We supply robotics sets to schools. We want a set whose main build is a lane-following model car with a camera, which pupils build, program and take apart again.

1. Volume: 50,000 sets a year.
2. It must join our existing construction system. Holes are 8 mm apart. Pin holes are 4.9 mm, with counterbores 6.1 mm wide and 0.8 mm deep. Beams are 7.8 mm thick. Cross-shaped axles measure 4.7 mm across, with 1.84 mm arms.
3. The car drives itself and steers with its front wheels, as a road car does.
4. The lane is 220 mm wide, with one guide line along its right edge. From mid-lane the camera must see that line at least 50 mm ahead of the front axle.
5. Size, ready to run and with the wheels at any steering angle: at most 400 mm long, 180 mm wide and 190 mm high. Mass: at most 900 g.
6. Ground clearance: at least 10 mm, for the joints between table boards.
7. Speed on a level floor: at least 0.45 m/s.
8. Turning radius, at the middle of the rear axle: at most 350 mm.
9. Supply: rechargeable, 7.4 V, 5 W on average, 2 hours on a charge. Our charger has a 5.5 x 2.1 mm barrel plug. Programs are loaded over a USB type B lead.
10. Programs must be able to read the angle of each powered output to 1 degree.
11. A wheel blocked by a hand or a table leg must damage nothing.
12. Pupils build and dismantle the car without tools. No single joint may need more than 50 N.
13. Use is indoors, in dry classrooms.

---

**What the lane and the classroom ask**

Positions below are in mm: x to the rear and z up, from the floor under the rear axle.

The car weighs about 790 g, or 7.7 N. With a rolling drag of 5% it needs 0.39 N, which is 0.011 N m at a 28 mm wheel radius. Steering at rest is harder. If the front tyres carry half the weight and slide at a friction of 0.8, 26 mm from their kingpins, the two need 3.9 x 0.8 x 0.026 = 0.08 N m. The worst loads come from blocked wheels and from pupils' hands.

**Decisions**

1. **Build on the lattice.** A one-piece chassis would be stiffer, but pupils could build only one thing from it. The car is therefore made of beams, blocks, pins and cross axles, and every driven shaft outside the motors stands on the 8 mm lattice.

2. **One servo motor design, used twice.** A bought can motor turns 8200 rpm at 9 V, so about 6740 rpm at 7.4 V. Spur stages of 4, 3, 2 and 2 give 48:1 and 140 rpm at the hub. The motor bridge can pass 1.2 A. That is 12 mN m at the can, and 12 x 48 = 0.58 N m, or about 0.4 N m after losses. The train's gears alternate between acetal and PA6, so that unlike plastics run together. A 12-vane encoder wheel turns 15 times per hub turn. Two channels give 48 edges a turn, so 720 per hub turn, or 0.5 degrees.

3. **Motors end to end.** Each motor is 39.8 mm thick. Side by side they need 80 mm, the side frames 2 x 32 mm and the rear tyres 2 x 26 mm: 196 mm, over the limit. End to end, their tail lugs end at the same line, x = -132. The steering hub stands 24 mm behind the kingpins and the drive hub 40 mm ahead of the rear axle. This gives a wheelbase of 24 + 184 + 40 = 248 mm.

4. **Step the drive up.** Driven 1:1, the 56 mm tyres would run at 0.41 m/s, which is too slow. A 20-tooth gear drives a 16-tooth one, then 24 drives 24: 175 rpm and 0.51 m/s free. The first pair wants 18 mm between centres, and the lattice diagonal of 16 and 8 mm gives 17.9 mm. The tooth backlash takes up the difference. At the 0.25 A of decision 7, the motor's 0.08 N m leaves 0.08 x 16 / 20 = 0.064 N m at the axle, almost six times the rolling drag.

5. **A differential in the rear axle.** At full lock the rear wheels run on radii of 230 and 362 mm. On a solid axle one of them would have to slide.

6. **Steer through a row of gears.** An 8-tooth pinion turns a 40-tooth idler, which turns a 24-tooth gear on each kingpin: 3:1 in all. Lock is 40 degrees, and 248 / tan 40° = 296 mm. Both wheels turn by the same angle, though the ideal angles are 37 and 43 degrees. A trapezoid linkage would correct those 3 degrees, but it would still need the reduction and would add loose pivots.

7. **Limit the motor current to 0.25 A.** This leaves about 0.08 N m at the hub and 0.25 N m at the kingpins, three times the need. The pinion's teeth carry 21 N over a 3.8 mm face, about 25 MPa. At the motor's full 0.4 N m they would see about 120 MPa and break. A limit kept by the processor would fail with a wrong program, or with the two motor leads swapped. Fixed resistors on the main board therefore set it in the bridges of all three motor ports, A to C, out of any program's reach. All three ports are then weaker in other builds too.

8. **Camera high and to the right.** The line lies 110 mm right of mid-lane. The 2.1 mm lens should cover about 81 degrees across, still to be tested. From 130 mm up, leaning forward, it sees about 128 mm to each side. A central camera would have only 18 mm to spare. At 56 mm to the right it has about 74 mm. At bumper height, 40 mm, it would see 39 mm to each side and miss the line even from there. A boom at 19 degrees carries the camera, with a strut under the boom and a two-legged mast under the bracket.

9. **Controller over the rear axle.** It puts its weight on the driven wheels, and its flanks are pinned between the side frames. The 7.4 V, 2.1 Ah pack holds 15.5 Wh. It has 2.6 mm of room to swell.

10. **Side frames that carry the load.** In each one the front rail laps the rear rail on three long pins, and a diagonal of 24, 32 and 40 mm ties it to the lower rail.

11. **Joints made by hand.** A cross hole is 0.02 mm tight over a land of only 3.8 mm, and slides at about 20 N. Gripping over its full 7.8 mm it would take about 41 N, and an axle held by two pieces over 80 N. At the rear mast leg, two fork fingers and the leg share one axle. If all three gripped it, it would take 20 x (7.3 + 3.8) / 3.8 = 58 N. The cross hole of each fork's front finger therefore has 0.2 mm of play: 20 x (3.65 + 3.8) / 3.8 = 39 N. Axles turn in pin holes with 0.2 mm of play, dry.

**Making 50,000 sets**

- Beams, blocks, bushes, wheel hubs and housings: ABS, injection moulded, with draft on the upright walls. Beams are cored from both faces. Crossing holes need slides.
- Pins, cross axles and most gears: acetal, moulded. It slides well and springs back.
- The 24-tooth gears, the differential cage and four gears of each motor: PA6, moulded. The 24-tooth gears' cross holes are 0.04 mm smaller, because PA6 swells in room air.
- Tyres: moulded TPE, stretched onto their hubs.
- Window: moulded acrylic. Key mat: pressed silicone.
- Main, camera and two encoder boards: FR4, reflow soldered; display, sockets and wires are soldered on afterwards.
- Bought: can motors, steel pins, screws, display, battery pack, lens with holder, sockets and leads.

**Building, wiring and service**

1. The factory builds the motors, the controller and the camera. In each motor, every gear between the can's pinion and the hub drops onto an upright pin in the open lower half. The hub goes in last.
2. The pupil builds the steering unit from the bottom up, then the right side frame.
3. Tail axle, geared axles, drive motor, half shaft, differential and controller go in from the left. The left side frame closes the car.
4. Wheels, boom with camera, mast and bracket arms follow.
5. Three six-core leads plug in last. The motor leads loop over the middle. The camera lead runs under the controller to a rear port.
6. The battery lid opens with a finger, once the camera lead below it is unplugged and moved aside. The pack charges in place.

**Check against the brief**

- 50,000 sets a year: moulding suits it; cycle times are to be tested.
- Lattice: met, with 8 mm pitch, 4.9 mm holes, 6.1 x 0.8 mm counterbores, 7.8 mm beams, and 4.7 mm axles with 1.84 mm arms. Front-wheel steering: met.
- Dry indoor use: met. Nothing is sealed.
- Line in view: the lens aims about 80 mm ahead of the front axle, where 50 mm is asked. Met on paper on a straight lane; the picture angle is to be tested.
- Length: met, about 345 of 400 mm at full lock, with the rear lead's loop.
- Width: met, 158 of 180 mm. Height: met, about 165 of 190 mm.
- Mass: 790 of 900 g estimated, to be weighed.
- Clearance: met, about 13 mm under the drive motor against 10 mm.
- Speed: 0.51 m/s free; under load to be tested. The 0.45 m/s asked takes about 6.5 V running free and more under load. A two-cell pack gives less near its end, so the main board must switch off before the car gets too slow.
- Turning radius: 296 mm by geometry. The 350 mm allowed needs 35.3 of the 40 degrees, so the steering's free play may take 4.7. Its sum is to be worked out, then tested; if it is more, the lock must grow.
- Two hours: 15.5 / 5 = 3.1 h by calculation, to be tested.
- Charger and USB: met, with a 5.5 x 2.1 mm jack in the pack and a type B socket on the main board.
- Angle reading: steps of 0.5 degrees at the hub, but missed when the load reverses. The two meshes next to the hub have 0.32 mm of backlash at a 10 mm radius, which is 1.8 degrees. The encoder must read the hub itself, in steps of 1 degree or less; how it fits into the motor has to be worked out.
- Blocked wheel: the bridges hold each motor to 0.25 A, whatever the program asks and whichever port its lead is in, and each motor has a resettable fuse. The blow from a rotor stopped at speed, which no current limit holds, is to be worked out. To be tested.
- Hand force: not shown. At the nominal fit a pin takes about 25 N, the rear mast leg 39 N and the axle through both bracket arms 2 x 20 = 40 N, all without tools. But a fit 0.005 mm tighter brings that axle to the 50 N allowed, and moulded parts vary by more. The cross holes need a grip that springs; to be tested.

Trade-offs I accept, but for the first and third, which stay open:

- Open meshes and single-eye knuckles leave several degrees of free steer.
- There is no home switch. At the start the car steers to the rail on each side and takes the middle as straight.
- In a tight right-hand bend the line can leave the picture, and the program must bridge that or a wider lens prevent it. A question to the buyer: how tight are these bends, and must the line stay in view there too?
- There is no emergency stop beyond the exit button.
- The smaller front tyres tip the car 1.5 degrees nose down.

**To be done next**

The model that follows doesn't have changes 1, 3 and 4 yet, and that holds up its release.

1. Motors: move the encoder.
2. Bends: get the buyer's answer.
3. Cross holes: make their grip springy.
4. Main board: add the switch-off, at the voltage that 0.45 m/s takes under load.

design.py (build123d, millimetres) builds the pieces and their assembly, and ends with product, the parts list, where each made piece names the folder of its shop programs. Its other words: bodies: what moves as one, the first standing still; joins: how the copies of a body hold; joints: a tree, each at 0 in the pose drawn; couples: gears, screws, belts and cables; rolls: how it runs on the floor; cables: drawn only; order: each copy with the way it comes from, and how far; show: about six seconds of the product at work; along: threaded on before the wire is fixed; yearly: how many are made in a year; spec: the ratings, loads, sizes and flows of such a product; drives: what moves each axis. Part 1 of 3:

FILE: design.py
"""Lane-following model car, pinned together from a construction kit. x runs to the rear, y to the car's right."""

import math
from collections import defaultdict
from contextlib import contextmanager
from functools import cache

from build123d import *


# ---------------------------------------------------------------- sizes of the kit
PITCH = 8.0
BEAM_W, BEAM_T = 7.4, 7.8  # across the holes, and along them
HOLE_D, CBORE_D, CBORE_H = 4.9, 6.1, 0.8
POCKET_W, POCKET_H, POCKET_RING_D, POCKET_DRAFT = 5.2, 2.8, 7.1, 1  # core-outs between the holes
AXLE_D, AXLE_ARM, AXLE_LEAD = 4.7, 1.84, 0.5
CROSS_D, CROSS_ARM, CROSS_LAND = AXLE_D - 0.02, AXLE_ARM, 3.8  # a short land grips the axle's four tips, and some 20 N slide it
PA6_CROSS_D = CROSS_D - 0.04  # moulded smaller in PA6, which swells to the same grip in room air
PIN_D, PIN_BORE, PIN_LIP_D, PIN_LIP_H, PIN_COLLAR_D = 4.8, 3.0, 5.6, 0.8, 5.9
PIN_SLOT_W, PIN_SLOT_L, PIN_SHUT = 1.6, 6.7, 0.42  # the last is how far a finger closes
PIN_GATE_AT = 2.55  # a flat on the collar keeps the gate's stub off the counterbore
PIN_RIB_D, PIN_RIB_W = 4.94, 0.8  # friction ribs
BUSH_WAIST_D, BUSH_FLANGE_H, BUSH_NOTCH_D = 6.7, 1.2, 4.5
END_PLAY = (PITCH - BEAM_T) / 2
DRAFT = 0.6  # degrees, on the kit's upright walls
SLOPE = math.tan(math.radians(DRAFT))
BEND = math.degrees(math.atan2(4, 3))  # the kit's 3-4-5 bend
PRESSURE_ANGLE, ADDENDUM, DEDENDUM, BACKLASH = 25, 0.85, 1.15, 0.16  # the last three in modules
FULL_ADDENDUM, LEAST_BACKLASH = 1.0, 0.08  # the motors' teeth have full depth; the second in mm
GEAR_FACE, GEAR_WEB, GEAR_RIM = 3.8, 1.6, 1.3
GEAR_BOSS_BACK = 0.4  # the bosses of the pin holes stand back, so that only the hub rubs
HUB_GATE, GATE_DIMPLE_D, GATE_DIMPLE_H = 2.0, 1.5, 0.5  # a gear is gated on its hub, so far from its axis
BEVEL_TEETH, BEVEL_D, BEVEL_BACK = 12, 13.0, 1.1
CAGE_L, CAGE_W, CAGE_WALL, CAGE_ROOM_W, CAGE_PEG_D, CAGE_RING_AT = 32, 18.4, 1.6, 13.6, 4.2, 12
HUB_D, HUB_W, HUB_FLANGE_D, HUB_FLANGE_T, HUB_WALL, HUB_BOSS_L, HUB_SPOKES = 30.4, 20, 33.5, 1.2, 1.4, 12, 6
FRONT_TYRE_D, FRONT_TYRE_W, FRONT_SIPES = 43.2, 22, 40
REAR_TYRE_D, REAR_TYRE_W, REAR_LUGS = 56, 26, 14
TYRE_WALL, TYRE_STRETCH = 2.4, 0.7  # the beads are stretched onto their seats

X, Y, Z = Vector(1, 0, 0), Vector(0, 1, 0), Vector(0, 0, 1)
UP = (Align.CENTER, Align.CENTER, Align.MIN)


def polar(r, angle, about=(0, 0)):
    return about[0] + r * math.cos(math.radians(angle)), about[1] + r * math.sin(math.radians(angle))


def bearing(a, b):
    return math.degrees(math.atan2(b[1] - a[1], b[0] - a[0]))


def meet(a, from_a, b, from_b):
    """The point at these distances from a and b, left of the line from a to b."""
    d = math.dist(a, b)
    return polar(from_a, bearing(a, b) + math.degrees(math.acos((from_a**2 + d**2 - from_b**2) / (2 * from_a * d))), a)


def cross(across=CROSS_D, arm=CROSS_ARM):
    """Section of the kit's cross axle or cross hole."""
    with BuildSketch() as section:
        Rectangle(across + 1, arm)
        Rectangle(arm, across + 1)
        Circle(across / 2, mode=Mode.INTERSECT)
    return section.sketch


def turned(*points):
    """A solid of revolution about z, from its half section (r, z)."""
    with BuildPart() as solid:
        with BuildSketch(Plane.XZ):
            Polygon(*points, align=None)
        revolve(axis=Axis.Z)
    return solid.part


@cache
def pin_hole():
    """The kit's pin hole along z, with a counterbore at each face."""
    floor, face = BEAM_T / 2 - CBORE_H, PITCH / 2
    half = [(HOLE_D / 2 + floor * SLOPE, floor), (CBORE_D / 2, floor), (CBORE_D / 2 + (face - floor) * SLOPE, face), (0, face)]
    return turned(*[(r, -z) for r, z in half[::-1]], (HOLE_D / 2, 0), *half)


@cache
def cross_hole(length=PITCH, across=CROSS_D):
    """The kit's cross hole along z: a straight land in the middle, from which it widens toward both mouths."""
    with BuildPart() as hole:
        extrude(cross(across), amount=CROSS_LAND / 2)
        extrude(Plane.XY.offset(CROSS_LAND / 2) * cross(across), amount=(length - CROSS_LAND) / 2, taper=-DRAFT)
        mirror(about=Plane.XY)
    return hole.part


def tooth_ring(teeth, module=1.0, addendum=ADDENDUM):
    """Outline of an involute spur gear, with a tooth on +x."""
    alpha, r = math.radians(PRESSURE_ANGLE), module * teeth / 2
    base, tip, root = r * math.cos(alpha), r + module * addendum, r - module * (addendum + DEDENDUM - ADDENDUM)
    involute, backlash = lambda a: math.tan(a) - a, max(BACKLASH, LEAST_BACKLASH / module)
    half = lambda at: math.degrees((math.pi / 2 - backlash / 2) / teeth + involute(alpha) - involute(math.acos(min(1, base / at))))
    flank = (root, (max(root, base) + tip) / 2 if root > base else r, tip)
    with BuildSketch() as ring:
        with BuildLine():
            for k in range(teeth):
                at, step = 360 * k / teeth, 360 / teeth
                rise, fall = ([polar(f, at + side * half(f)) for f in flank] for side in (-1, 1))
                ThreePointArc(*rise)
                Line(rise[2], fall[2])
                ThreePointArc(*fall[::-1])
                Line(fall[0], polar(root, at + step - half(root)))
        make_face()
    return ring.sketch


# ---------------------------------------------------------------- beams and connectors
def beam(corners, cross_ends=False):
    """A perforated beam through its corners, with holes along z. A leg that is no whole number of pitches has a long pocket."""
    legs = list(zip(corners, corners[1:]))
    rows = []
    for a, b in legs:
        count = math.dist(a, b) / PITCH
        rows.append([polar(PITCH * k, bearing(a, b), a) for k in range(round(count) + 1)] if abs(count - round(count)) < 0.01 else [a, b])
    holes = [p for row in rows for p in row[:-1]] + [corners[-1]]
    crosses = [(*corners[0], bearing(*legs[0])), (*corners[-1], bearing(*legs[-1]))]
    with BuildPart() as part:
        with BuildSketch():
            for a, b in legs:
                with Locations(Location(((a[0] + b[0]) / 2, (a[1] + b[1]) / 2, 0), bearing(a, b))):
                    SlotCenterToCenter(math.dist(a, b), BEAM_W)
        extrude(amount=BEAM_T / 2, both=True, taper=DRAFT)
        with BuildSketch(Plane.XY.offset(BEAM_T / 2)):
            for a, b in legs:
                with Locations(Location(((a[0] + b[0]) / 2, (a[1] + b[1]) / 2, 0), bearing(a, b))):
                    Rectangle(math.dist(a, b), POCKET_W)
            with Locations(*holes):
                Circle(POCKET_RING_D / 2, mode=Mode.SUBTRACT)
        pockets = extrude(amount=-POCKET_H, taper=POCKET_DRAFT, mode=Mode.PRIVATE)
        add([pockets, pockets.mirror(Plane.XY)], mode=Mode.SUBTRACT)
        with Locations(*(holes[1:-1] if cross_ends else holes)):
            add(pin_hole(), mode=Mode.SUBTRACT)
        if cross_ends:
            with Locations(*[Location((x, y, 0), angle) for x, y, angle in crosses]):
                add(cross_hole(), mode=Mode.SUBTRACT)
    return part.part


def straight_beam(holes):
    return beam([(0, 0), ((holes - 1) * PITCH, 0)])


def make_beam_3():
    return straight_beam(3)


def make_beam_5():
    return straight_beam(5)


def make_beam_7():
    return straight_beam(7)


def make_beam_9():
    return straight_beam(9)


def make_beam_11():
    return straight_beam(11)


def make_beam_13():
    return straight_beam(13)


def make_beam_15():
    return straight_beam(15)


DOUBLE_BENT = [(0, 0), (6 * PITCH, 0), (8 * PITCH, 2 * PITCH), (8 * PITCH, 4 * PITCH)]
BENT = [(0, 0), (3 * PITCH, 0), polar(3 * PITCH, BEND, (3 * PITCH, 0))]


def make_double_bent_beam():
    return beam(DOUBLE_BENT, cross_ends=True)


def make_bent_beam():
    return beam(BENT, cross_ends=True)


# Holes of the cross blocks, one a pitch along x: direction and kind
BLOCK_HOLES = {"short": [("z", "cross"), ("y", "pin")], "middle": [("z", "cross"), ("y", "pin"), ("z", "cross")], "end": [("y", "cross"), ("z", "pin"), ("z", "pin")]}


def cross_block(holes):
    """A connector whose holes cross at right angles; each end is rounded about its hole."""
    last = (len(holes) - 1) * PITCH
    ends = [(0, holes[0][0]), (last, holes[-1][0])]
    with BuildPart() as part:
        with BuildSketch():
            with Locations((last / 2, 0)):
                SlotCenterToCenter(last, BEAM_W)
            with Locations(*[(x, 0) for x, way in ends if way == "y"]):
                if any(way == "y" for _, way in ends):
                    Rectangle(BEAM_T + 1, BEAM_W)
        extrude(amount=BEAM_T / 2, both=True, taper=DRAFT)
        for x, way in ends:
            if way == "y":
                with BuildSketch(Plane.XZ):
                    with Locations((x + math.copysign(PITCH / 2, x - last / 2), 0)):
                        Rectangle(PITCH, 2 * PITCH)
                    with Locations((x, 0)):
                        Circle(BEAM_T / 2, mode=Mode.SUBTRACT)
                extrude(amount=PITCH, both=True, mode=Mode.SUBTRACT)
        for k, (way, kind) in enumerate(holes):
            with Locations(Plane((k * PITCH, 0, 0), X, Z if way == "z" else Y)):
                add(pin_hole() if kind == "pin" else cross_hole(), mode=Mode.SUBTRACT)
    return part.part


def make_short_cross_block():
    return cross_block(BLOCK_HOLES["short"])


def make_cross_block():
    return cross_block(BLOCK_HOLES["middle"])


def make_end_cross_block():
    return cross_block(BLOCK_HOLES["end"])


FORK_L, FORK_GAP = PITCH + BEAM_W, PITCH + 0.1


def make_fork():
    """Two pin holes along z, and two fingers with a cross hole along x, between which a beam stands.
    Only the finger at +x grips the axle; the other lets it pass freely."""
    with BuildPart() as part:
        with BuildSketch():
            SlotCenterToCenter(PITCH, BEAM_W)
            Rectangle(FORK_L, PITCH + BEAM_T / 2 + 1, align=(Align.CENTER, Align.MIN))
            with Locations((0, BEAM_W / 2)):
                Rectangle(FORK_GAP, 2 * PITCH, align=(Align.CENTER, Align.MIN), mode=Mode.SUBTRACT)
        extrude(amount=BEAM_T / 2, both=True, taper=DRAFT)
        with BuildSketch(Plane.YZ):
            with Locations((1.5 * PITCH, 0)):
                Rectangle(PITCH, 2 * PITCH)
            with Locations((PITCH, 0)):
                Circle(BEAM_T / 2, mode=Mode.SUBTRACT)
        extrude(amount=PITCH, both=True, mode=Mode.SUBTRACT)
        with GridLocations(PITCH, 0, 2, 1):
            add(pin_hole(), mode=Mode.SUBTRACT)
        extrude(Plane((0, PITCH, 0), Y, X) * cross(), amount=PITCH, both=True, mode=Mode.SUBTRACT)
        extrude(Plane((0, PITCH, 0), Y, X) * cross(HOLE_D, AXLE_ARM + HOLE_D - AXLE_D), amount=-PITCH, mode=Mode.SUBTRACT)
    return part.part


SOCKET_END, SOCKET_D = 1.5 * PITCH - END_PLAY, 7.0


def make_angle_connector():
    """An eye along y, and a socket for a cross axle along x."""
    with BuildPart() as part:
        Cylinder(BEAM_W / 2, BEAM_T, rotation=(90, 0, 0))
        with BuildSketch(Plane.YZ):
            Circle(SOCKET_D / 2)
        extrude(amount=SOCKET_END)
        add(Plane.XZ * pin_hole(), mode=Mode.SUBTRACT)
        extrude(Plane.YZ.offset(PITCH / 2) * cross(), amount=CROSS_LAND, mode=Mode.SUBTRACT)
        extrude(Plane.YZ.offset(PITCH / 2 + CROSS_LAND) * cross(), amount=PITCH, taper=-DRAFT, mode=Mode.SUBTRACT)
    return part.part


# ---------------------------------------------------------------- pins, axles, bushes
def pin(below, above, axle=False):
    """A friction pin along z, so many pitches long below and above its collar. With axle, the upper end is a cross axle.
    Each end has two short fingers, whose lips are ramped both ways: some 25 N push it in or pull it out.
    The middle pitch of a long pin is a closed tube without a lip, and grips by four ribs."""
    low, high, collar = below * PITCH - END_PLAY, above * PITCH - END_PLAY, CBORE_H
    waist = PIN_BORE / 2 - (low + 1) * SLOPE
    shank = lambda end: [(PIN_COLLAR_D / 2, collar), (PIN_D / 2, collar), (PIN_D / 2, end - PIN_LIP_H), (PIN_LIP_D / 2, end - PIN_LIP_H / 2), (PIN_D / 2, end), (PIN_BORE / 2, end)]
    upper = [(PIN_COLLAR_D / 2, 0), (0, 0), (0, -1.5), (waist, -1.5)] if axle else [*shank(high), (waist, -1)]
    with BuildSketch() as ribs:
        Rectangle(PIN_RIB_D + 1, PIN_RIB_W)
        Circle(PIN_RIB_D / 2, mode=Mode.INTERSECT)
        Circle(PIN_D / 2 - 0.2, mode=Mode.SUBTRACT)
    with BuildPart() as part:
        add(turned(*[(r, -z) for r, z in shank(low)[::-1]], *upper))
        if below > 1:
            extrude(Pos(0, 0, -collar) * Rot(0, 0, 90) * ribs.sketch, amount=PITCH - 2 * collar, dir=-Z)
        for side, end in [(-1, low)] if axle else [(-1, low), (1, high)]:
            extrude(Pos(0, 0, side * collar) * ribs.sketch, amount=end - collar - PIN_LIP_H, dir=side * Z)
            with Locations((0, 0, side * end)):
                Box(PIN_SLOT_W, PITCH, 2 * PIN_SLOT_L, mode=Mode.SUBTRACT)
            with BuildSketch(Plane.XY.offset(side * (end - PITCH / 2))):  # the lips fade toward the slot, so that the closed fingers pass a hole
                Circle(PIN_LIP_D)
                SlotCenterToCenter(2 * PIN_SHUT, PIN_D, mode=Mode.SUBTRACT)
            extrude(amount=side * PITCH, mode=Mode.SUBTRACT)
        with Locations((PIN_GATE_AT, 0, 0)):
            Box(1, PIN_COLLAR_D, 3 * collar, align=(Align.MIN, Align.CENTER, Align.CENTER), mode=Mode.SUBTRACT)
        if axle:
            add(axle_bar(-0.5, high, lead_at_foot=False))
    return part.part


def axle_bar(start, end, lead_at_foot=True):
    """A length of cross axle along z, with a lead-in at its ends."""
    r, foot = AXLE_D / 2, AXLE_LEAD if lead_at_foot else 0
    with BuildPart() as part:
        extrude(Plane.XY.offset(start) * cross(AXLE_D, AXLE_ARM), amount=end - start)
        for at, lead in ((start, foot), (end, -AXLE_LEAD)):
            if lead:
                add(turned((r - AXLE_LEAD, at), (r + AXLE_LEAD, at), (r + AXLE_LEAD, at + 2 * lead)), mode=Mode.SUBTRACT)
    return part.part


def make_pin():
    return pin(1, 1)


def make_long_pin():
    return pin(2, 1)


def make_axle_pin():
    return pin(1, 1, axle=True)


def make_long_axle_pin():
    return pin(2, 1, axle=True)


def axle(pitches):
    return axle_bar(END_PLAY, pitches * PITCH - END_PLAY)


def make_axle_2():
    return axle(2)


def make_axle_3():
    return axle(3)


def make_axle_4():
    return axle(4)


def make_axle_5():
    return axle(5)


def make_axle_6():
    return axle(6)


def make_axle_7():
    return axle(7)


def make_axle_8():
    return axle(8)


def make_axle_9():
    return axle(9)


def make_axle_11():
    return axle(11)


def bush(length, notched=False):
    r, waist, end = BEAM_W / 2, BUSH_WAIST_D / 2, length / 2 - END_PLAY
    flange = min(BUSH_FLANGE_H, end / 2)
    side = [(r, end), (r, end - flange), (waist, end - flange - 0.4)]
    with BuildPart() as part:
        add(turned((0, end), *side, *[(a, -b) for a, b in side[::-1]], (0, -end)))
        add(cross_hole(), mode=Mode.SUBTRACT)
        if notched:
            with GridLocations(PITCH, PITCH, 2, 2):
                Cylinder(BUSH_NOTCH_D / 2, length, align=UP, mode=Mode.SUBTRACT)
    return part.part


def make_bush():
    return bush(PITCH, notched=True)


def make_half_bush():
    return bush(PITCH / 2)


# ---------------------------------------------------------------- kit gears and differential
def gate_dimple(face, out=HUB_GATE, d=GATE_DIMPLE_D):
    """Keeps the gate's stub under a face that rubs; on a hub it lies between two arms of the cross hole."""
    with BuildPart() as dimple:
        with Locations((*polar(out, 45), face)):
            Cylinder(d / 2, 2 * GATE_DIMPLE_H)
    return dimple.part


def kit_gear(teeth, pin_holes=(), cross_d=CROSS_D):
    """A module 1 spur gear: toothed rim, thin web, a hub a pitch long, and bosses round its pin holes."""
    with BuildPart() as part:
        extrude(tooth_ring(teeth), amount=GEAR_FACE / 2, both=True)
        with BuildSketch(Plane.XY.offset(GEAR_WEB / 2), Plane.XY.offset(-GEAR_FACE / 2)):
            Circle(teeth / 2 - DEDENDUM - GEAR_RIM)
        extrude(amount=(GEAR_FACE - GEAR_WEB) / 2, mode=Mode.SUBTRACT)
        Cylinder(BEAM_W / 2, BEAM_T)
        if pin_holes:
            with Locations(*pin_holes):
                Cylinder(BEAM_W / 2, BEAM_T - 2 * GEAR_BOSS_BACK)
                add(pin_hole(), mode=Mode.SUBTRACT)
        add([cross_hole(across=cross_d), gate_dimple(BEAM_T / 2)], mode=Mode.SUBTRACT)
    return part.part


def make_gear_8():
    with BuildPart() as part:
        extrude(tooth_ring(8), amount=BEAM_T / 2, both=True)
        add([cross_hole(), gate_dimple(BEAM_T / 2)], mode=Mode.SUBTRACT)
    return part.part


def make_gear_16():
    return kit_gear(16)


def make_gear_20():
    return kit_gear(20)


def make_gear_24():
    return kit_gear(24, [(x * PITCH / 2, y * PITCH / 2) for x in (-1, 1) for y in (-1, 1)], PA6_CROSS_D)


def make_gear_40():
    near = [(x * PITCH / 2, y * PITCH / 2) for x in (-1, 1) for y in (-1, 1)]
    return kit_gear(40, near + [(3 * x, y) for x, y in near] + [(x, 3 * y) for x, y in near])


def bevel(hole):
    """Mitre gear with spherical involute teeth; its apex is the origin."""
    cone, alpha = math.radians(45), math.radians(PRESSURE_ANGLE)
    base, per_module = math.asin(math.sin(cone) * math.cos(alpha)), 2 * math.sin(cone) / BEVEL_TEETH
    flank = (cone - math.atan(DEDENDUM * per_module), cone, cone + math.atan(ADDENDUM * per_module))
    involute = lambda d: math.acos(math.cos(d) / math.cos(base)) / math.sin(base) - math.acos(math.tan(base) / math.tan(d)) if d > base else 0
    half = lambda d: math.degrees((math.pi / 2 - BACKLASH / 2) / BEVEL_TEETH + involute(cone) - involute(d))
    toe, back = PITCH / 2 + END_PLAY, PITCH - END_PLAY
    with BuildPart() as part:
        for level in (toe, back - BEVEL_BACK):
            with BuildSketch(Plane.XY.offset(level)):
                Polygon(*[polar(level * math.tan(d), 360 * k / BEVEL_TEETH + side * half(d)) for k in range(BEVEL_TEETH) for side in (-1, 1) for d in flank[::-side]], align=None)
        loft(ruled=True)
        Cylinder(BEVEL_D / 2, 2 * PITCH, mode=Mode.INTERSECT)
        with Locations((0, 0, back - BEVEL_BACK)):
            Cylinder(BEVEL_D / 2, BEVEL_BACK, align=UP)
        extrude(hole, amount=PITCH, mode=Mode.SUBTRACT)
    return part.part


def make_bevel_gear():
    return bevel(cross())


def make_planet_gear():
    with BuildSketch() as bore:
        Circle(CAGE_PEG_D / 2 + 0.1)
    return bevel(bore.sketch)


CAGE_ROOM = PITCH + END_PLAY  # from the middle to the faces that the bevels bear on
CAGE_RING_MORE = 1.2  # the driven ring is so much wider than its mate, which keeps the body's corners clear of it
CAGE_BODY = CAGE_RING_AT - GEAR_FACE / 2 - CAGE_RING_MORE
CAGE_GATE = (HOLE_D + BEAM_W) / 4  # in the middle of the hub's wall


def cage_room():
    """Where the three bevels lie; it widens toward its open side, -x."""
    with BuildPart() as room:
        with BuildSketch(Plane.YZ.offset(CAGE_ROOM)):
            RectangleRounded(CAGE_ROOM_W, 2 * CAGE_ROOM, 0.8)
        extrude(amount=-CAGE_L, taper=-DRAFT)
    return room.part


def make_differential_cage():
    """Axis along z: a 24-tooth ring below, a 16-tooth ring above, and between them the room with the peg of the planet bevel."""
    with BuildPart() as part:
        with BuildSketch(Plane.XY.offset(-CAGE_BODY)):
            RectangleRounded(2 * (CAGE_ROOM + CAGE_WALL), CAGE_W, 3.5)
        extrude(amount=2 * CAGE_BODY + CAGE_RING_MORE, taper=DRAFT)
        for teeth, way, face in ((24, -1, GEAR_FACE + CAGE_RING_MORE), (16, 1, GEAR_FACE)):
            extrude(Plane.XY.offset(way * (CAGE_RING_AT + GEAR_FACE / 2)) * tooth_ring(teeth), amount=-way * face)
            rim, floor, end = teeth / 2 - DEDENDUM - GEAR_RIM, way * CAGE_RING_AT, way * (CAGE_L / 2 - END_PLAY)
            add(turned((0, floor), (rim - 0.1, floor), (rim, end), (0, end)), mode=Mode.SUBTRACT)
            add(turned((0, floor), (BEAM_W / 2, floor), (BEAM_W / 2 - 0.1, end), (0, end)))
            add(turned((0, way * PITCH), (HOLE_D / 2, way * PITCH), (HOLE_D / 2 + PITCH * SLOPE, end), (0, end)), mode=Mode.SUBTRACT)
        add([cage_room(), gate_dimple(END_PLAY - CAGE_L / 2, CAGE_GATE, 2)], mode=Mode.SUBTRACT)
        with BuildSketch(Plane.YZ.offset(CAGE_ROOM)):
            Circle(CAGE_PEG_D / 2)
        extrude(amount=-PITCH / 2 - 0.4)
    return part.part


# ---------------------------------------------------------------- wheels, along z about their middle plane, the outside to +z
HUB_STEP, HUB_WEB_AT, HUB_WEB_T, HUB_RING_D = 1.3, -3, 2.8, 14


def make_wheel_hub():
    """A rim with a well between its bead seats, on six spokes round a boss with a cross hole."""
    seat, flange, w, bore = HUB_D / 2, HUB_FLANGE_D / 2, HUB_W / 2, HUB_D / 2 - HUB_WALL
    bead, boss = w - HUB_FLANGE_T - TYRE_WALL - 0.2, BEAM_W / 2
    half = [(bore - HUB_STEP + 0.15, bead - 0.8), (bore, bead + 0.8), (bore + 0.4, w), (flange, w), (flange, w - HUB_FLANGE_T), (seat, w - HUB_FLANGE_T), (seat, bead), (seat - HUB_STEP, bead - 1.5)]
    with BuildPart() as part:
        add(turned((bore - HUB_STEP, HUB_WEB_AT), *half, *[(r, -z) for r, z in half[::-1]]))
        add(turned((0, END_PLAY - w), (boss - 0.1, END_PLAY - w), (boss, HUB_WEB_AT), (boss - 0.1, HUB_BOSS_L - w - END_PLAY), (0, HUB_BOSS_L - w - END_PLAY)))
        with BuildSketch(Plane.XY.offset(HUB_WEB_AT)):
            with PolarLocations((bore - HUB_STEP + boss) / 2, HUB_SPOKES):
                Rectangle(bore - HUB_STEP - boss + 1, HUB_WALL)
            Circle(HUB_RING_D / 2)
        extrude(amount=HUB_WEB_T / 2, both=True)
        with Locations((0, 0, HUB_WEB_AT)):
            add(cross_hole(HUB_W), mode=Mode.SUBTRACT)
    return part.part


BEAD_R, BEAD_AT = (HUB_D - TYRE_STRETCH) / 2, HUB_W / 2 - HUB_FLANGE_T


def make_front_tyre():
    """Low road tyre: four grooves round the tread, and sipes on both shoulders."""
    r, w, over_flange = FRONT_TYRE_D / 2, FRONT_TYRE_W / 2, HUB_FLANGE_D / 2 + 0.1
    grooves = [p for at in (5.4, 1.8) for p in ((r, at + 0.6), (r - 0.6, at + 0.3), (r - 0.6, at - 0.3), (r, at - 0.6))]
    half = [(r - TYRE_WALL, BEAD_AT - TYRE_WALL + 1), (r - TYRE_WALL - 1.5, BEAD_AT - TYRE_WALL + 1), (BEAD_R, BEAD_AT - TYRE_WALL), (BEAD_R, BEAD_AT), (over_flange, BEAD_AT), (over_flange + 0.2, w - 0.8), (over_flange + 1.2, w), (r - 1.8, w), (r - 0.5, w - 0.7), (r, w - 2), *grooves]
    with BuildPart() as part:
        add(turned(*half, *[(a, -b) for a, b in half[::-1]]))
        with BuildSketch(Plane.XY.offset(w - 3), Plane.XY.offset(-w)):
            with PolarLocations(r, FRONT_SIPES):
                Rectangle(1.4, 1.1)
        extrude(amount=3, mode=Mode.SUBTRACT)
    return part.part


def make_rear_tyre():
    """Balloon tyre with staggered lugs."""
    r, w, over_flange, lug = REAR_TYRE_D / 2, REAR_TYRE_W / 2, HUB_FLANGE_D / 2 + 0.1, 1.3
    with BuildPart() as part:
        with BuildSketch(Plane.XZ):
            with BuildLine():
                Polyline((BEAD_R + 2.5, BEAD_AT - TYRE_WALL), (BEAD_R, BEAD_AT - TYRE_WALL), (BEAD_R, BEAD_AT), (over_flange, BEAD_AT), (over_flange + 0.2, w - 2.2))
                ThreePointArc((over_flange + 0.2, w - 2.2), (r - 6.5, w), (r - 1.3, w - 4))
                ThreePointArc((r - 1.3, w - 4), (r, 0), (r - 1.3, 4 - w))
                ThreePointArc((r - 1.3, 4 - w), (r - 6.5, -w), (over_flange + 0.2, 2.2 - w))
                Polyline((over_flange + 0.2, 2.2 - w), (over_flange, -BEAD_AT), (BEAD_R, -BEAD_AT), (BEAD_R, TYRE_WALL - BEAD_AT), (BEAD_R + 2.5, TYRE_WALL - BEAD_AT))
                ThreePointArc((BEAD_R + 2.5, TYRE_WALL - BEAD_AT), (r - 7, 2.6 - w), (r - 3.9, 5 - w))
                ThreePointArc((r - 3.9, 5 - w), (r - 2.9, 0), (r - 3.9, w - 5))
                ThreePointArc((r - 3.9, w - 5), (r - 7, w - 2.6), (BEAD_R + 2.5, BEAD_AT - TYRE_WALL))
            make_face()
        revolve(axis=Axis.Z)
        with BuildPart(mode=Mode.PRIVATE) as groove:
            with BuildSketch(Plane.XZ):
                Polygon((r - lug, 0.6), (r - lug - 0.3, 4.5), (r - lug - 1.1, w - 4.3), (r - 4.4, w - 1.8), (r - 6, w + 1), (r + 1, w + 1), (r + 1, 0.6), align=None)
            revolve(axis=Axis.Z, revolution_arc=360 / REAR_LUGS * 0.36)
        with PolarLocations(0, REAR_LUGS):
            add(groove.part, mode=Mode.SUBTRACT)
            add(groove.part.rotate(Axis.X, 180).rotate(Axis.Z, 360 / REAR_LUGS * 0.86), mode=Mode.SUBTRACT)
    return part.part


# ---------------------------------------------------------------- shapes that the housings share
WALL, SHUT_OFF = 1.5, 3.5  # the second is the draft of a notch, where steel shuts on steel
SCREW_D, SCREW_HEAD_D, SCREW_PILOT, SCREW_CLEAR, SCREW_POCKET_D, BOSS_D = 2.2, 4.2, 1.7, 2.5, 5.0, 5.0
BOARD_T = 1.6
SOCKET_L, SOCKET_W, SOCKET_H = 15, 12.8, 12  # 6P6C modular jack, with the kit's offset latch
USB_L, USB_W, USB_H = 16.3, 12, 11  # USB type B receptacle
USB_LEG_AT, USB_LEG_SPAN, USB_LEG_HOLE = 10.3, 12.04, 2.33  # its two shell legs; the first is measured from the mouth
PLUG_L, PLUG_W, PLUG_H, PLUG_IN = 21, 9.65, 6.6, 11  # 6P6C modular plug, body sizes of FCC Part 68
LATCH_W, LATCH_AT, LATCH_BARB = 3.2, 3.0, 0.5
LEAD_D, TAPE_W, TAPE_T = 4, 10, 0.4


def hull(circles, inset=0.0):
    """The outline that a string takes round circles (x, y, r), listed anticlockwise."""
    rounds = [((x, y), r - inset) for x, y, r in circles]
    pairs = list(zip(rounds, rounds[1:] + rounds[:1]))
    normals = [bearing(a, b) - math.degrees(math.acos((ra - rb) / math.dist(a, b))) for (a, ra), (b, rb) in pairs]
    with BuildSketch() as outline:
        with BuildLine():
            for ((a, ra), (b, rb)), before, after in zip(pairs, normals[-1:] + normals, normals):
                ThreePointArc(polar(ra, before, a), polar(ra, before + (after - before) % 360 / 2, a), polar(ra, after, a))
                Line(polar(ra, after, a), polar(rb, after, b))
        make_face()
    return outline.sketch


def corners(x0, x1, y0, y1, r):
    return [(x0 + r, y0 + r, r), (x1 - r, y0 + r, r), (x1 - r, y1 - r, r), (x0 + r, y1 - r, r)]


def pad(outline, start, end, edge=0.0, draft=DRAFT):
    """The outline drawn with draft from one height to another, its far edge rounded."""
    with BuildPart() as solid:
        extrude(Plane.XY.offset(start) * outline, amount=abs(end - start), dir=Z if end > start else -Z, taper=draft)
        if edge:
            fillet(solid.faces().sort_by(Axis.Z)[-1 if end > start else 0].edges(), edge)
    return solid.part


def post(at, d, tip, root):
    """A round boss, or the core pin of a hole: d across at its tip, and wider by the draft at its root."""
    return Pos(*at) * turned((0, tip), (d / 2, tip), (d / 2 + abs(root - tip) * SLOPE, root), (0, root))


def slab(x0, x1, y0, y1, z0, z1):
    (x0, x1), (y0, y1), (z0, z1) = sorted((x0, x1)), sorted((y0, y1)), sorted((z0, z1))
    return Solid.make_box(x1 - x0, y1 - y0, z1 - z0, Plane((x0, y0, z0)))


def rib(x0, x1, y0, y1, root, tip, draft=DRAFT):
    """A block with draft on its four sides; the sizes hold at its root."""
    with BuildSketch() as base:
        with Locations(((x0 + x1) / 2, (y0 + y1) / 2)):
            Rectangle(abs(x1 - x0), abs(y1 - y0))
    return pad(base.sketch, root, tip, draft=draft)


def tapping_screw(length):
    """ISO 7049 pan head, for plastics."""
    r, head = SCREW_D / 2, SCREW_HEAD_D / 2
    with BuildPart() as part:
        add(turned((0, -length), (0.2, -length), (r, 1.76 - length), (r, 0), (head, 0), (head, 1.06), (1.4, 1.83), (0, 1.83)))
        extrude(Plane.XY.offset(1) * cross(2.2, 0.5), amount=1, mode=Mode.SUBTRACT)
    return part.part


def make_case_screw():
    return tapping_screw(9.5)


def make_motor_screw():
    return tapping_screw(MOTOR_SCREW_L)


def make_board_screw():
    return tapping_screw(6.5)


def make_port_socket():
    """Its mouth is at the origin and looks along +x; the face at +z is soldered to the board."""
    with BuildPart() as part:
        add(slab(-SOCKET_L, 0, -SOCKET_W / 2, SOCKET_W / 2, -SOCKET_H / 2, SOCKET_H / 2))
        add(slab(-PLUG_IN, 0, -PLUG_W / 2 - 0.1, PLUG_W / 2 + 0.1, -PLUG_H / 2 - 0.1, PLUG_H / 2 + 0.1), mode=Mode.SUBTRACT)
        add(slab(-PLUG_IN, 0, LATCH_AT - LATCH_W / 2 - 0.1, LATCH_AT + LATCH_W / 2 + 0.1, 0, -PLUG_H / 2 - 1.5), mode=Mode.SUBTRACT)
        add(slab(-6, -2, LATCH_AT - LATCH_W / 2 - 0.1, LATCH_AT + LATCH_W / 2 + 0.1, 0, -SOCKET_H / 2), mode=Mode.SUBTRACT)
    return part.part


def make_plug():
    """As it sits in the socket."""
    under = -PLUG_H / 2
    with BuildPart() as part:
        add(slab(-PLUG_IN, PLUG_L - PLUG_IN, -PLUG_W / 2, PLUG_W / 2, under, -under))
        with BuildSketch(Plane.XZ.offset(-LATCH_AT)):
            Polygon((-PLUG_IN, under), (-PLUG_IN + 1.5, under - 1.4), (-5, under - 1.4), (-2.1, under - 1.5 - LATCH_BARB), (-2.1, under - 1.4), (5, under - 1.4), (5, under - 0.7), (-PLUG_IN + 2, under - 0.7), (-PLUG_IN + 2, under), align=None)
        extrude(amount=LATCH_W / 2, both=True)
    return part.part


def make_marking_tape():
    with BuildPart() as part:
        Cylinder(LEAD_D / 2 + TAPE_T, TAPE_W)
        Cylinder(LEAD_D / 2, TAPE_W, mode=Mode.SUBTRACT)
    return part.part


# ---------------------------------------------------------------- servo motor: hub on z at the origin, tail toward +x
BULB, BULB_R, BULB_H, BULB_EDGE = (62, 8), 20, 19.9, 3.5
ARM_H, ARM_EDGE, NECK_H, NECK_R = 11.8, 2.0, 7.8, 13.8
FRAME_H, FRAME_DRAFT = NECK_H - WALL, 1  # the frame reaches so far each way, and a cover sits on each side of it
ARM_FRONT, ARM_TAIL, ARM_BELLY, ARM_BACK = 12.4, 82.6, -19.6, 10.6
ARM = [(ARM_FRONT + 6, ARM_BELLY + 6, 6), (ARM_TAIL - 7, ARM_BELLY + 7, 7), (ARM_TAIL - 3, ARM_BACK - 3, 3), (ARM_FRONT + 3, ARM_BACK - 3, 3)]
NECK = [(0, 0, NECK_R), (20, ARM_BELLY + 4, 3), (20, ARM_BACK - 6, 3)]
NOSE_ANGLE, NOSE_L, NOSE_W = 57, 28.5, 19  # holds the socket
NOSE = Location((*BULB, 0), NOSE_ANGLE)  # can motor, board and socket are laid out along it
DISC_D = 24
DISC_SQUARE, SHANK_D, JOURNAL_D, JOURNAL_PLAY = 6.8, 10, 22.6, 0.2
JOURNAL_END = PITCH / 2 + END_PLAY + CBORE_H  # a kit pin's lip snaps behind it
REGISTER_PLAY = 0.05  # between the frame and each cover's collar and ribs
LUGS = [Location((3 * PITCH, 2 * PITCH, 0), 0), Location((11 * PITCH, 0, 0), -90)]
LUG_FACE, LUG_PLATE, LUG_BACK, TONGUE_T, TONGUE_AT = 1.5 * PITCH - END_PLAY, 7.0, 5.3, 3.0, 10
LUG_PEGS = [(4 * PITCH, 6), (78, PITCH)]
MOTOR_SCREWS = [((2 * PITCH, 6), TONGUE_T / 2), ((78, -PITCH), TONGUE_T / 2), ((60, -15), 0)]  # place, and where the bosses end
MOTOR_SCREW_SEAT, MOTOR_SCREW_L = -7.6, 16
CAN_D, CAN_FLATS, CAN_FOOT, CAN_FACE, CAN_BOSS_D, CAN_SHAFT_D = 24.2, 18.3, -16.7, 3.9, 6, 1.5
PLATE_D, PLATE_T, PLATE_ARM_W, PLATE_STEP_AT = 23, 2, 5.2, 14.6  # the gear plate on the can's face
PLATE_TOP = CAN_FACE + PLATE_T
CAN_SHAFT_FLAT, PINION_GRIP = 0.5, 0.03  # the flat is measured from the shaft's middle
KEEPER_AT, KEEPER_D = (-1.9, 0), 2.2
CAN_POSTS, CAN_TABS = [(7.5, side * 6.4) for side in (-1, 1)], [(11, side * 8.6) for side in (-1, 1)]
CAN_POST_D, MOTOR_BOARD_AT = 2.8, 14.4  # leaves 2.2 over the board, where the socket's tails stand 1.9
GEAR_PIN_D, GEAR_BORE, GEAR_PIN_L, STUB_PIN_L, SEAT_L, GEAR_BOSS_D = 2.0, 2.1, 20, 14, 2.8, 4.2
GEAR_PIN_FOOT, GEAR_PIN_GRIP, GEAR_PIN_LEAD, GEAR_END_PLAY, STUB_HUB_TOP = -9.4, 0.03, 0.35, 0.2, 11.4
ENCODER_TEETH, ENCODER_VANES, ENCODER_R, ENCODER_TOP, ENCODER_ANGLE = 32, 12, 5.4, 12.6, NOSE_ANGLE - 110

# Each stage of the 48:1 train from the hub to the can motor: module, and the heights between which it meshes
STAGES = [(1.0, -2.2, 2.2), (0.8, -6.2, -2.6), (0.6, 2.8, 5.8), (0.4, 6.2, 8.8)]
# Each gear: the teeth and stage that face the hub, then those that face the can motor.
TRAIN = {"Output gear": (20, 0, 20, 0), "Output idler": (13, 0, 13, 0), "Third gear": (10, 0, 20, 1), "Second gear": (10, 1, 27, 2), "First gear": (9, 2, 40, 3), "Input idler": (30, 3, 30, 3), "Motor pinion": (10, 3, 10, 3)}


def centre_distance(near_hub, near_can):
    return STAGES[TRAIN[near_can][1]][0] * (TRAIN[near_hub][2] + TRAIN[near_can][0]) / 2


GEAR_AT = {"Output gear": (0, 0)}
for last, gear, angle in zip(TRAIN, list(TRAIN)[1:], (-22, -12, 22, -15)):
    GEAR_AT[gear] = polar(centre_distance(last, gear), angle, GEAR_AT[last])
GEAR_AT["Input idler"] = meet(GEAR_AT["First gear"], centre_distance("First gear", "Input idler"), BULB, centre_distance("Input idler", "Motor pinion"))
GEAR_AT["Motor pinion"] = BULB
GEAR_AT["Encoder wheel"] = polar(STAGES[3][0] * (TRAIN["Motor pinion"][0] + ENCODER_TEETH) / 2, ENCODER_ANGLE, BULB)
PINNED_GEARS = ("Third gear", "Output idler", "Second gear", "First gear")  # their pins are pressed into the lower cover
STUB_GEARS = ("Input idler", "Encoder wheel")  # their pins are pressed into the gear plate, and shut in between the can and the upper cover
STUB_GATE = 3.6  # they are gated from below, so far from their axes
PLATE_ARM_TOP = STAGES[2][1] - GEAR_END_PLAY
REGISTERS = [(polar(BULB_R - WALL, 115, BULB), 115, BULB_H), ((70, ARM_BELLY + WALL), -90, ARM_H)]  # place, outward way, height of the cover


def gear_span(name):
    heights = [z for stage in TRAIN[name][1::2] for z in STAGES[stage][1:]]
    return min(heights), max(heights)


def gear_boss_d(name):
    """The most loaded bosses are stouter."""
    return GEAR_BOSS_D + 0.4 * (name in ("Output idler", "Third gear"))


def motor_teeth(teeth, stage, start=None, end=None):
    """A spur gear of that stage, as high as the stage unless told otherwise."""
    module, low, high = STAGES[stage]
    start, end = low if start is None else start, high if end is None else end
    with BuildPart() as gear:
        extrude(Plane.XY.offset(start) * tooth_ring(teeth, module, FULL_ADDENDUM), amount=end - start)
    return gear.part


def motor_outlines(inset):
    """Of the arm, the neck, the bulb and the nose."""
    with BuildSketch() as bulb:
        with Locations(BULB):
            Circle(BULB_R - inset)
    return hull(ARM, inset), hull(NECK, inset), bulb.sketch, NOSE * hull(corners(8, NOSE_L, -NOSE_W / 2, NOSE_W / 2, 2.6), inset)


@cache
def cover_body(side, inset=0.0):
    """The upper (1) or lower (-1) cover from outside, or with inset the room in it."""
    arm, neck, bulb, nose = motor_outlines(inset)
    rim = side * FRAME_H
    with BuildPart() as body:
        add(pad(arm, rim, side * (ARM_H - inset), ARM_EDGE - inset))
        add(pad(bulb, rim, side * (BULB_H - inset), BULB_EDGE - inset))
        if inset < WALL:
            add(pad(neck, rim, side * (NECK_H - inset)))
        if side > 0:
            add(pad(nose, rim, BULB_H - 0.2 - inset, ARM_EDGE - inset))
    return body.part


def socket_notch(root, tip):
    half = SOCKET_W / 2 + 0.2 + abs(tip - root) * math.tan(math.radians(SHUT_OFF))
    return NOSE * rib(NOSE_L - 3, NOSE_L + 1, -half, half, root, tip, SHUT_OFF)


def lug_gap(reach):
    """The room between the two plates of a lug."""
    half = LUG_FACE - LUG_PLATE
    return slab(-1.6 * PITCH, 1.6 * PITCH, WALL - LUG_BACK, reach, -half, half)


def motor_lug():
    """Two plates of three pin holes, three pitches over all, and inside the wall a tongue for a screw and a peg."""
    with BuildPart() as lug:
        with BuildSketch():
            SlotCenterToCenter(2 * PITCH, PITCH - 0.1)
            Rectangle(2 * PITCH + BOSS_D, LUG_BACK, align=(Align.CENTER, Align.MAX))
        extrude(amount=LUG_FACE, both=True, taper=DRAFT)
        add(lug_gap(PITCH), mode=Mode.SUBTRACT)
        with BuildSketch():
            with Locations((0, -TONGUE_AT)):
                SlotCenterToCenter(2 * PITCH, BOSS_D)
                Rectangle(2 * PITCH + BOSS_D, TONGUE_AT - LUG_BACK + 0.5, align=(Align.CENTER, Align.MIN))
        extrude(amount=TONGUE_T / 2, both=True)
        for side in (-1, 1):
            add(rib(-PITCH - 2.4, PITCH + 2.4, -LUG_BACK - 0.8, -LUG_BACK + 0.8, 0, side * FRAME_H))
            for k in (-1, 0, 1):
                add(post((k * PITCH, 0), HOLE_D, side * (LUG_FACE - LUG_PLATE), side * LUG_FACE), mode=Mode.SUBTRACT)
                add(post((k * PITCH, 0), CBORE_D, side * (LUG_FACE - CBORE_H), side * LUG_FACE), mode=Mode.SUBTRACT)
        with Locations((-PITCH, -TONGUE_AT), (PITCH, -TONGUE_AT)):
            Cylinder(SCREW_CLEAR / 2, TONGUE_T, mode=Mode.SUBTRACT)
    return lug.part


def make_motor_frame():
    """The dark middle of the housing: a wall round the gear train, with the two lugs and the socket's seat."""
    *outer, nose = motor_outlines(0)
    *inner, nose_room = motor_outlines(WALL)
    with BuildPart() as part:
        add([pad(outline, 0, side * FRAME_H, draft=FRAME_DRAFT) for outline in outer for side in (-1, 1)])
        add(pad(nose, 0, FRAME_H, draft=FRAME_DRAFT))
        add([pad(outline, 0, side * FRAME_H, draft=-FRAME_DRAFT) for outline in inner for side in (-1, 1)], mode=Mode.SUBTRACT)
        add(pad(nose_room, WALL, FRAME_H, draft=-FRAME_DRAFT), mode=Mode.SUBTRACT)
        add(socket_notch(FRAME_H, MOTOR_BOARD_AT - SOCKET_H), mode=Mode.SUBTRACT)
        for side in (-1, 1):  # the socket rests on these, which shuts the board in
            add(NOSE * rib(BULB_R - 1, NOSE_L - 1.2, side * 3.8, side * 5, WALL, MOTOR_BOARD_AT - SOCKET_H))
        with Locations(*LUGS):
            add(motor_lug())
    return part.part


def pin_seat(at, floor, mouth):
    """The hole of a pressed-in gear pin: a straight seat at its floor, and a lead with draft."""
    r, tight, end = GEAR_PIN_D / 2, (GEAR_PIN_D - GEAR_PIN_GRIP) / 2, floor + SEAT_L
    return Pos(*at) * turned((0, floor), (tight, floor), (tight, end), (r + 0.02, end), (r + 0.02 + (mouth - end) * SLOPE, mouth), (0, mouth))


def pin_socket(at, floor, mouth):
    """The hole in the upper cover that steadies a gear pin's free end, with a lead-in."""
    r = GEAR_BORE / 2 + (floor - mouth) * SLOPE
    return Pos(*at) * turned((0, floor), (GEAR_BORE / 2, floor), (r, mouth + GEAR_PIN_LEAD), (r + GEAR_PIN_LEAD, mouth), (0, mouth))


def wall_boss(side, at, d, face, root):
    """A boss near a cover's rim, tied to the wall by a web."""
    x, y = at
    web = Location((x, y, 0), 0 if x > BULB[0] else math.copysign(90, y)) * rib(0, BOSS_D, -0.4 * d, 0.4 * d, root, side * FRAME_H)
    return [post(at, d, face, root), web & cover_body(side, WALL / 2)]


def motor_cover(side):
    """What both covers share: wall, hub bearing and the bosses of the gear pins. The bearing's collar and two ribs register the cover in the frame."""
    wider = JOURNAL_END * math.tan(math.radians(FRAME_DRAFT)) - REGISTER_PLAY  # than the frame's room at its middle
    with BuildPart() as part:
        add(cover_body(side))
        add(cover_body(side, WALL), mode=Mode.SUBTRACT)
        add(post((0, 0), 2 * (NECK_R - WALL + wider), side * JOURNAL_END, side * FRAME_H))
        Cylinder((JOURNAL_D + JOURNAL_PLAY) / 2, 2 * ARM_H, mode=Mode.SUBTRACT)
        for at, angle, height in REGISTERS:
            root = height - WALL + 0.1
            add(Location((*at, 0), angle) * rib(-1.8, wider + (root - JOURNAL_END) * SLOPE, -0.6, 0.6, side * root, side * JOURNAL_END))
        for name in PINNED_GEARS:
            face = gear_span(name)[side > 0] + side * GEAR_END_PLAY - PLATE_T * (side < 0 and name == "First gear")
            add(post(GEAR_AT[name], gear_boss_d(name), face, side * (ARM_H - WALL / 2)))
            add(pin_seat(GEAR_AT[name], GEAR_PIN_FOOT, face) if side < 0 else pin_socket(GEAR_AT[name], GEAR_PIN_FOOT + GEAR_PIN_L + 0.2, face), mode=Mode.SUBTRACT)
    return part.part


def make_upper_motor_cover():
    ceiling = BULB_H - WALL / 2
    with BuildPart() as part:
        add(motor_cover(1))
        for at, face in MOTOR_SCREWS:
            add(wall_boss(1, at, BOSS_D, face, ARM_H - WALL / 2))
            add(post(at, SCREW_PILOT - 0.05, MOTOR_SCREW_SEAT + MOTOR_SCREW_L + 0.8, face), mode=Mode.SUBTRACT)
        for name in STUB_GEARS:
            add(post(GEAR_AT[name], GEAR_BOSS_D, STUB_HUB_TOP + GEAR_END_PLAY, ceiling))
            add(pin_socket(GEAR_AT[name], BULB_H - WALL, STUB_HUB_TOP + GEAR_END_PLAY), mode=Mode.SUBTRACT)
        for at in CAN_POSTS:  # they carry the board, and hold gear plate and can down
            add(NOSE * post(at, CAN_POST_D, PLATE_TOP, ceiling))
            add(NOSE * post(at, BOSS_D - 0.6, MOTOR_BOARD_AT + BOARD_T, ceiling))
        add(NOSE * post(KEEPER_AT, KEEPER_D, STAGES[3][2] + 0.4, ceiling))  # keeps the pinion on its shaft
        add(socket_notch(FRAME_H, MOTOR_BOARD_AT + 0.1), mode=Mode.SUBTRACT)
    return part.part


def make_lower_motor_cover():
    floor, arm_floor, half_flats = WALL / 2 - BULB_H, WALL / 2 - ARM_H, CAN_FLATS / 2
    with BuildPart() as part:
        add(motor_cover(-1))
        for at, face in MOTOR_SCREWS:
            add(post(at, SCREW_POCKET_D + 2.2, -FRAME_H, arm_floor))
            add(post(at, BOSS_D, -face, -FRAME_H))
            add(post(at, SCREW_POCKET_D, MOTOR_SCREW_SEAT, -ARM_H), mode=Mode.SUBTRACT)
            add(post(at, SCREW_CLEAR, -face, MOTOR_SCREW_SEAT), mode=Mode.SUBTRACT)
        for at, root in zip(LUG_PEGS, (arm_floor, floor)):
            add(wall_boss(-1, at, GEAR_BOSS_D - 0.4, -TONGUE_T / 2, root))
            add(post(at, SCREW_CLEAR - 0.2, TONGUE_T / 2, -TONGUE_T / 2))
        for side in (-1, 1):  # the can's nest
            add(NOSE * rib(-5, 5, side * (half_flats + 0.02), side * (half_flats + 1.3), floor, CAN_FOOT + PITCH))
            add(NOSE * rib(side * (CAN_D / 2 + 0.02), side * (CAN_D / 2 + 1.3), -4, 4, floor, CAN_FOOT + PITCH))
            add(NOSE * rib(-6, 6, side * 5, side * 6.2, floor, CAN_FOOT))
    return part.part


def flatted_shaft(less=0.0):
    """Section of the can motor's shaft at its end."""
    with BuildSketch() as section:
        Circle((CAN_SHAFT_D - less) / 2)
        with Locations((CAN_SHAFT_FLAT - less / 2, 0)):
            Rectangle(CAN_SHAFT_D, CAN_SHAFT_D, align=(Align.MIN, Align.CENTER), mode=Mode.SUBTRACT)
    return section.sketch


PLATE_ARM = Location((*BULB, 0), bearing(BULB, GEAR_AT["First gear"]))
PLATE_ARM_L = math.dist(BULB, GEAR_AT["First gear"])


def make_gear_plate():
    """Sets all three fine meshes in one piece: it sits on the can's boss, carries the stub pins, and its arm steps down to the first gear's pin."""
    foot, half = PLATE_ARM_TOP - PLATE_T, PLATE_ARM_W / 2
    with BuildPart() as part:
        add(post(BULB, PLATE_D, PLATE_TOP, CAN_FACE))
        add(PLATE_ARM * slab(0, PLATE_STEP_AT + WALL, -half, half, CAN_FACE, PLATE_TOP))
        add(PLATE_ARM * slab(PLATE_STEP_AT, PLATE_STEP_AT + WALL, -half, half, foot, CAN_FACE))
        add(PLATE_ARM * slab(PLATE_STEP_AT, PLATE_ARM_L, -half, half, foot, PLATE_ARM_TOP))
        with Locations((*GEAR_AT["First gear"], foot)):
            Cylinder(half, PLATE_T, align=UP)
        seats = [(BULB, CAN_BOSS_D, CAN_FACE), (GEAR_AT["First gear"], GEAR_PIN_D, foot), *[(GEAR_AT[name], GEAR_PIN_D, CAN_FACE) for name in STUB_GEARS]]
        for at, d, mouth in seats:  # each has a lead-in below
            r = (d - GEAR_PIN_GRIP) / 2
            add(Pos(*at, mouth) * turned((0, 0), (r + GEAR_PIN_LEAD, 0), (r, GEAR_PIN_LEAD), (r, PLATE_T), (0, PLATE_T)), mode=Mode.SUBTRACT)
    return part.part


def gear_back(name):
    """The face of a gear's wheel that looks away from its pinion."""
    _, low, _, high = TRAIN[name]
    return (STAGES[high][1], -1) if STAGES[high][1] < STAGES[low][1] else (STAGES[high][2], 1)

def train_gear(name, hole=None):
    """A pinion and a wheel in one, or one plain gear, bored for a steel pin or with a hole of this section."""
    small, low, large, high = TRAIN[name]
    (module, bottom, top), (back, way) = STAGES[high], gear_back(name)
    with BuildPart() as part:
        add(motor_teeth(large, high))
        if name == "Second gear":  # a hollow shank reaches past the output stage
            shank, shoulder = STAGES[low][0] * (small / 2 + FULL_ADDENDUM) + 0.1, STAGES[0][1]
            add(motor_teeth(small, low, end=shoulder))
            add(post((0, 0), 2 * shank, shoulder, bottom))
            add(turned((GEAR_BOSS_D / 2 + 0.1, shoulder + WALL), (shank - 1.4, shoulder + WALL), (shank - 1.3, top), (GEAR_BOSS_D / 2, top)), mode=Mode.SUBTRACT)
        elif low != high:
            add(motor_teeth(small, low, end=bottom) if way > 0 else motor_teeth(small, low, start=top))
        rim, floor = module * (large / 2 - DEDENDUM) - 1.2, back - way * (top - bottom - GEAR_WEB)
        if low != high and high < 3:
            add(turned((GEAR_BOSS_D / 2 + 0.2, floor), (rim, floor), (rim + 0.1, back), (GEAR_BOSS_D / 2 + 0.1, back)), mode=Mode.SUBTRACT)
        if name in STUB_GEARS:
            add(stub_hub())
            add(gate_dimple(bottom, STUB_GATE), mode=Mode.SUBTRACT)
        if hole:
            extrude(hole, amount=ARM_H, mode=Mode.SUBTRACT)
        else:
            Cylinder(GEAR_BORE / 2, 2 * ARM_H, mode=Mode.SUBTRACT)
    return part.part


def stub_hub():
    """A hub of over two pin diameters keeps a thin wheel from tilting."""
    r, middle = GEAR_BOSS_D / 2, sum(STAGES[3][1:]) / 2
    return turned((0, PLATE_TOP + 0.1), (r, PLATE_TOP + 0.1), (r + 0.1, middle), (r, STUB_HUB_TOP), (0, STUB_HUB_TOP))


def make_output_idler():
    return train_gear("Output idler")


def make_third_gear():
    return train_gear("Third gear")


def make_second_gear():
    return train_gear("Second gear")


def make_first_gear():
    return train_gear("First gear")


def make_input_idler():
    return train_gear("Input idler")


def make_motor_pinion():
    return train_gear("Motor pinion", flatted_shaft(PINION_GRIP))


def make_encoder_wheel():
    _, low, high = STAGES[3]
    with BuildPart() as part:
        add(motor_teeth(ENCODER_TEETH, 3))
        add(stub_hub())
        add(gate_dimple(low, STUB_GATE), mode=Mode.SUBTRACT)
        with BuildPart(mode=Mode.PRIVATE) as vane:
            add(rib(ENCODER_R - 0.45, ENCODER_R + 0.45, -math.pi * ENCODER_R / ENCODER_VANES / 2, math.pi * ENCODER_R / ENCODER_VANES / 2, high, ENCODER_TOP))
        with PolarLocations(0, ENCODER_VANES):
            add(vane.part)
        Cylinder(GEAR_BORE / 2, 2 * ARM_H, mode=Mode.SUBTRACT)
    return part.part


OUTPUT_WEB_T = 2.0


def make_output_gear():
    """The hub's core, alike on both sides: a shank with a square end for each disc, and a cross hole right through."""
    shank, face, half = SHANK_D / 2, STAGES[0][2], DISC_SQUARE / 2
    with BuildPart() as part:
        add(motor_teeth(TRAIN["Output gear"][0], 0))
        for side in (-1, 1):
            floor = side * OUTPUT_WEB_T / 2
            add(turned((0, floor), (shank + 2.4, floor), (shank + 2.5, side * face), (0, side * face)), mode=Mode.SUBTRACT)
            add(post((0, 0), SHANK_D, side * JOURNAL_END, floor))
            add(rib(-half, half, -half, half, side * JOURNAL_END, side * (1.5 * PITCH - END_PLAY)))
        add([cross_hole(4 * PITCH), gate_dimple(1.5 * PITCH - END_PLAY)], mode=Mode.SUBTRACT)
    return part.part


def make_hub_disc():
    """The orange face of the hub, pressed onto a square end. Behind it a drum runs in the cover, so that its four holes take kit pins to their full depth."""
    t, foot, half = PITCH / 2 - END_PLAY, JOURNAL_END - PITCH, DISC_SQUARE / 2 - 0.03
    with BuildPart() as part:
        add(post((0, 0), DISC_D, t, 0))
        add(turned((0, foot), (JOURNAL_D / 2 - 0.2, foot), (JOURNAL_D / 2, foot + 0.3), (JOURNAL_D / 2, 0), (0, 0)))
        add(rib(-half, half, -half, half, foot, t), mode=Mode.SUBTRACT)
        for k in range(4):
            with Locations(polar(PITCH, 90 * k)):
                add(pin_hole(), mode=Mode.SUBTRACT)
            add(post(polar(PITCH, 45 + 90 * k), 3.8, foot + WALL, t), mode=Mode.SUBTRACT)
    return part.part


def make_can_motor():
    with BuildPart() as part:
        with BuildSketch(Plane.XY.offset(CAN_FOOT)):
            Circle(CAN_D / 2)
            Rectangle(CAN_D, CAN_FLATS, mode=Mode.INTERSECT)
        extrude(amount=CAN_FACE - CAN_FOOT)
        add(turned((0, CAN_FOOT - 1.5), (CAN_BOSS_D / 2, CAN_FOOT - 1.5), (CAN_BOSS_D / 2, PLATE_TOP - 0.2), (0, PLATE_TOP - 0.2)))
        for x, y in CAN_TABS:
            add(slab(x - 4, x + 1, y - math.copysign(2, y), y + math.copysign(0.6, y), CAN_FOOT + 1, CAN_FOOT + 1.5))
        with Locations((0, 0, CAN_FOOT)):
            Cylinder(CAN_SHAFT_D / 2 + 0.03, 2 * BULB_H, align=UP, mode=Mode.SUBTRACT)
    return part.part


def make_can_motor_shaft():
    _, low, high = STAGES[3]
    with BuildPart() as part:
        with Locations((0, 0, CAN_FOOT + 0.1)):
            Cylinder(CAN_SHAFT_D / 2, low - CAN_FOOT - 0.1, align=UP)
        extrude(Plane.XY.offset(low) * flatted_shaft(), amount=high - low + 0.1)
    return part.part


def dowel(length):
    r = GEAR_PIN_D / 2
    return turned((0, 0), (r - 0.2, 0), (r, 0.2), (r, length - 0.2), (r - 0.2, length), (0, length))


def make_gear_pin():
    return dowel(GEAR_PIN_L)


def make_stub_pin():
    return dowel(STUB_PIN_L)


ENCODER_IN_NOSE = polar(math.dist(BULB, GEAR_AT["Encoder wheel"]), ENCODER_ANGLE - NOSE_ANGLE)
FORK_AT, OPTO_L, OPTO_W, OPTO_H, OPTO_GAP = (ENCODER_IN_NOSE[0] + ENCODER_R, ENCODER_IN_NOSE[1]), 5.5, 4, 4, 3
MOTOR_BOARD = [(-0.5, -11.5), (9, -11.5), (13.5, -9), (13.5, -7.4), (26.4, -7.4), (26.4, 7.4), (13.5, 7.4), (13.5, 9), (9, 11.5), (-0.5, 11.5)]
MOTOR_BOARD_HOLE = 3.0  # a light grip on the drafted posts keeps the board until the housing is shut


def bare_board(outline, holes, d, part_holes=()):
    """part_holes: place and diameter, in the unit that holds the board face down."""
    with BuildPart() as part:
        with BuildSketch():
            Polygon(*outline, align=None)
            with Locations(*holes):
                Circle(d / 2, mode=Mode.SUBTRACT)
            for (x, y), drill in part_holes:
                with Locations((x, -y)):
                    Circle(drill / 2, mode=Mode.SUBTRACT)
        extrude(amount=BOARD_T)
    return part.part


def make_encoder_board():
    return bare_board(MOTOR_BOARD, CAN_POSTS, MOTOR_BOARD_HOLE)


def make_optical_fork():
    """Two-channel light barrier, hanging under the board."""
    with BuildPart() as part:
        add(slab(-OPTO_L / 2, OPTO_L / 2, -OPTO_W / 2, OPTO_W / 2, -OPTO_H, 0))
        add(slab(-OPTO_GAP / 2, OPTO_GAP / 2, -OPTO_W, OPTO_W, -OPTO_H, -1.2), mode=Mode.SUBTRACT)
    return part.part


# ---------------------------------------------------------------- controller: origin in the middle of its underside
CASE_L, CASE_W, CASE_H, CASE_EDGE, CASE_WALL, CAP_L = 112, 71.8, 41, 4.5, 1.8, 6.6
CAP_AT = CASE_L / 2 - CAP_L
SHELL_END = CAP_AT - 0.4
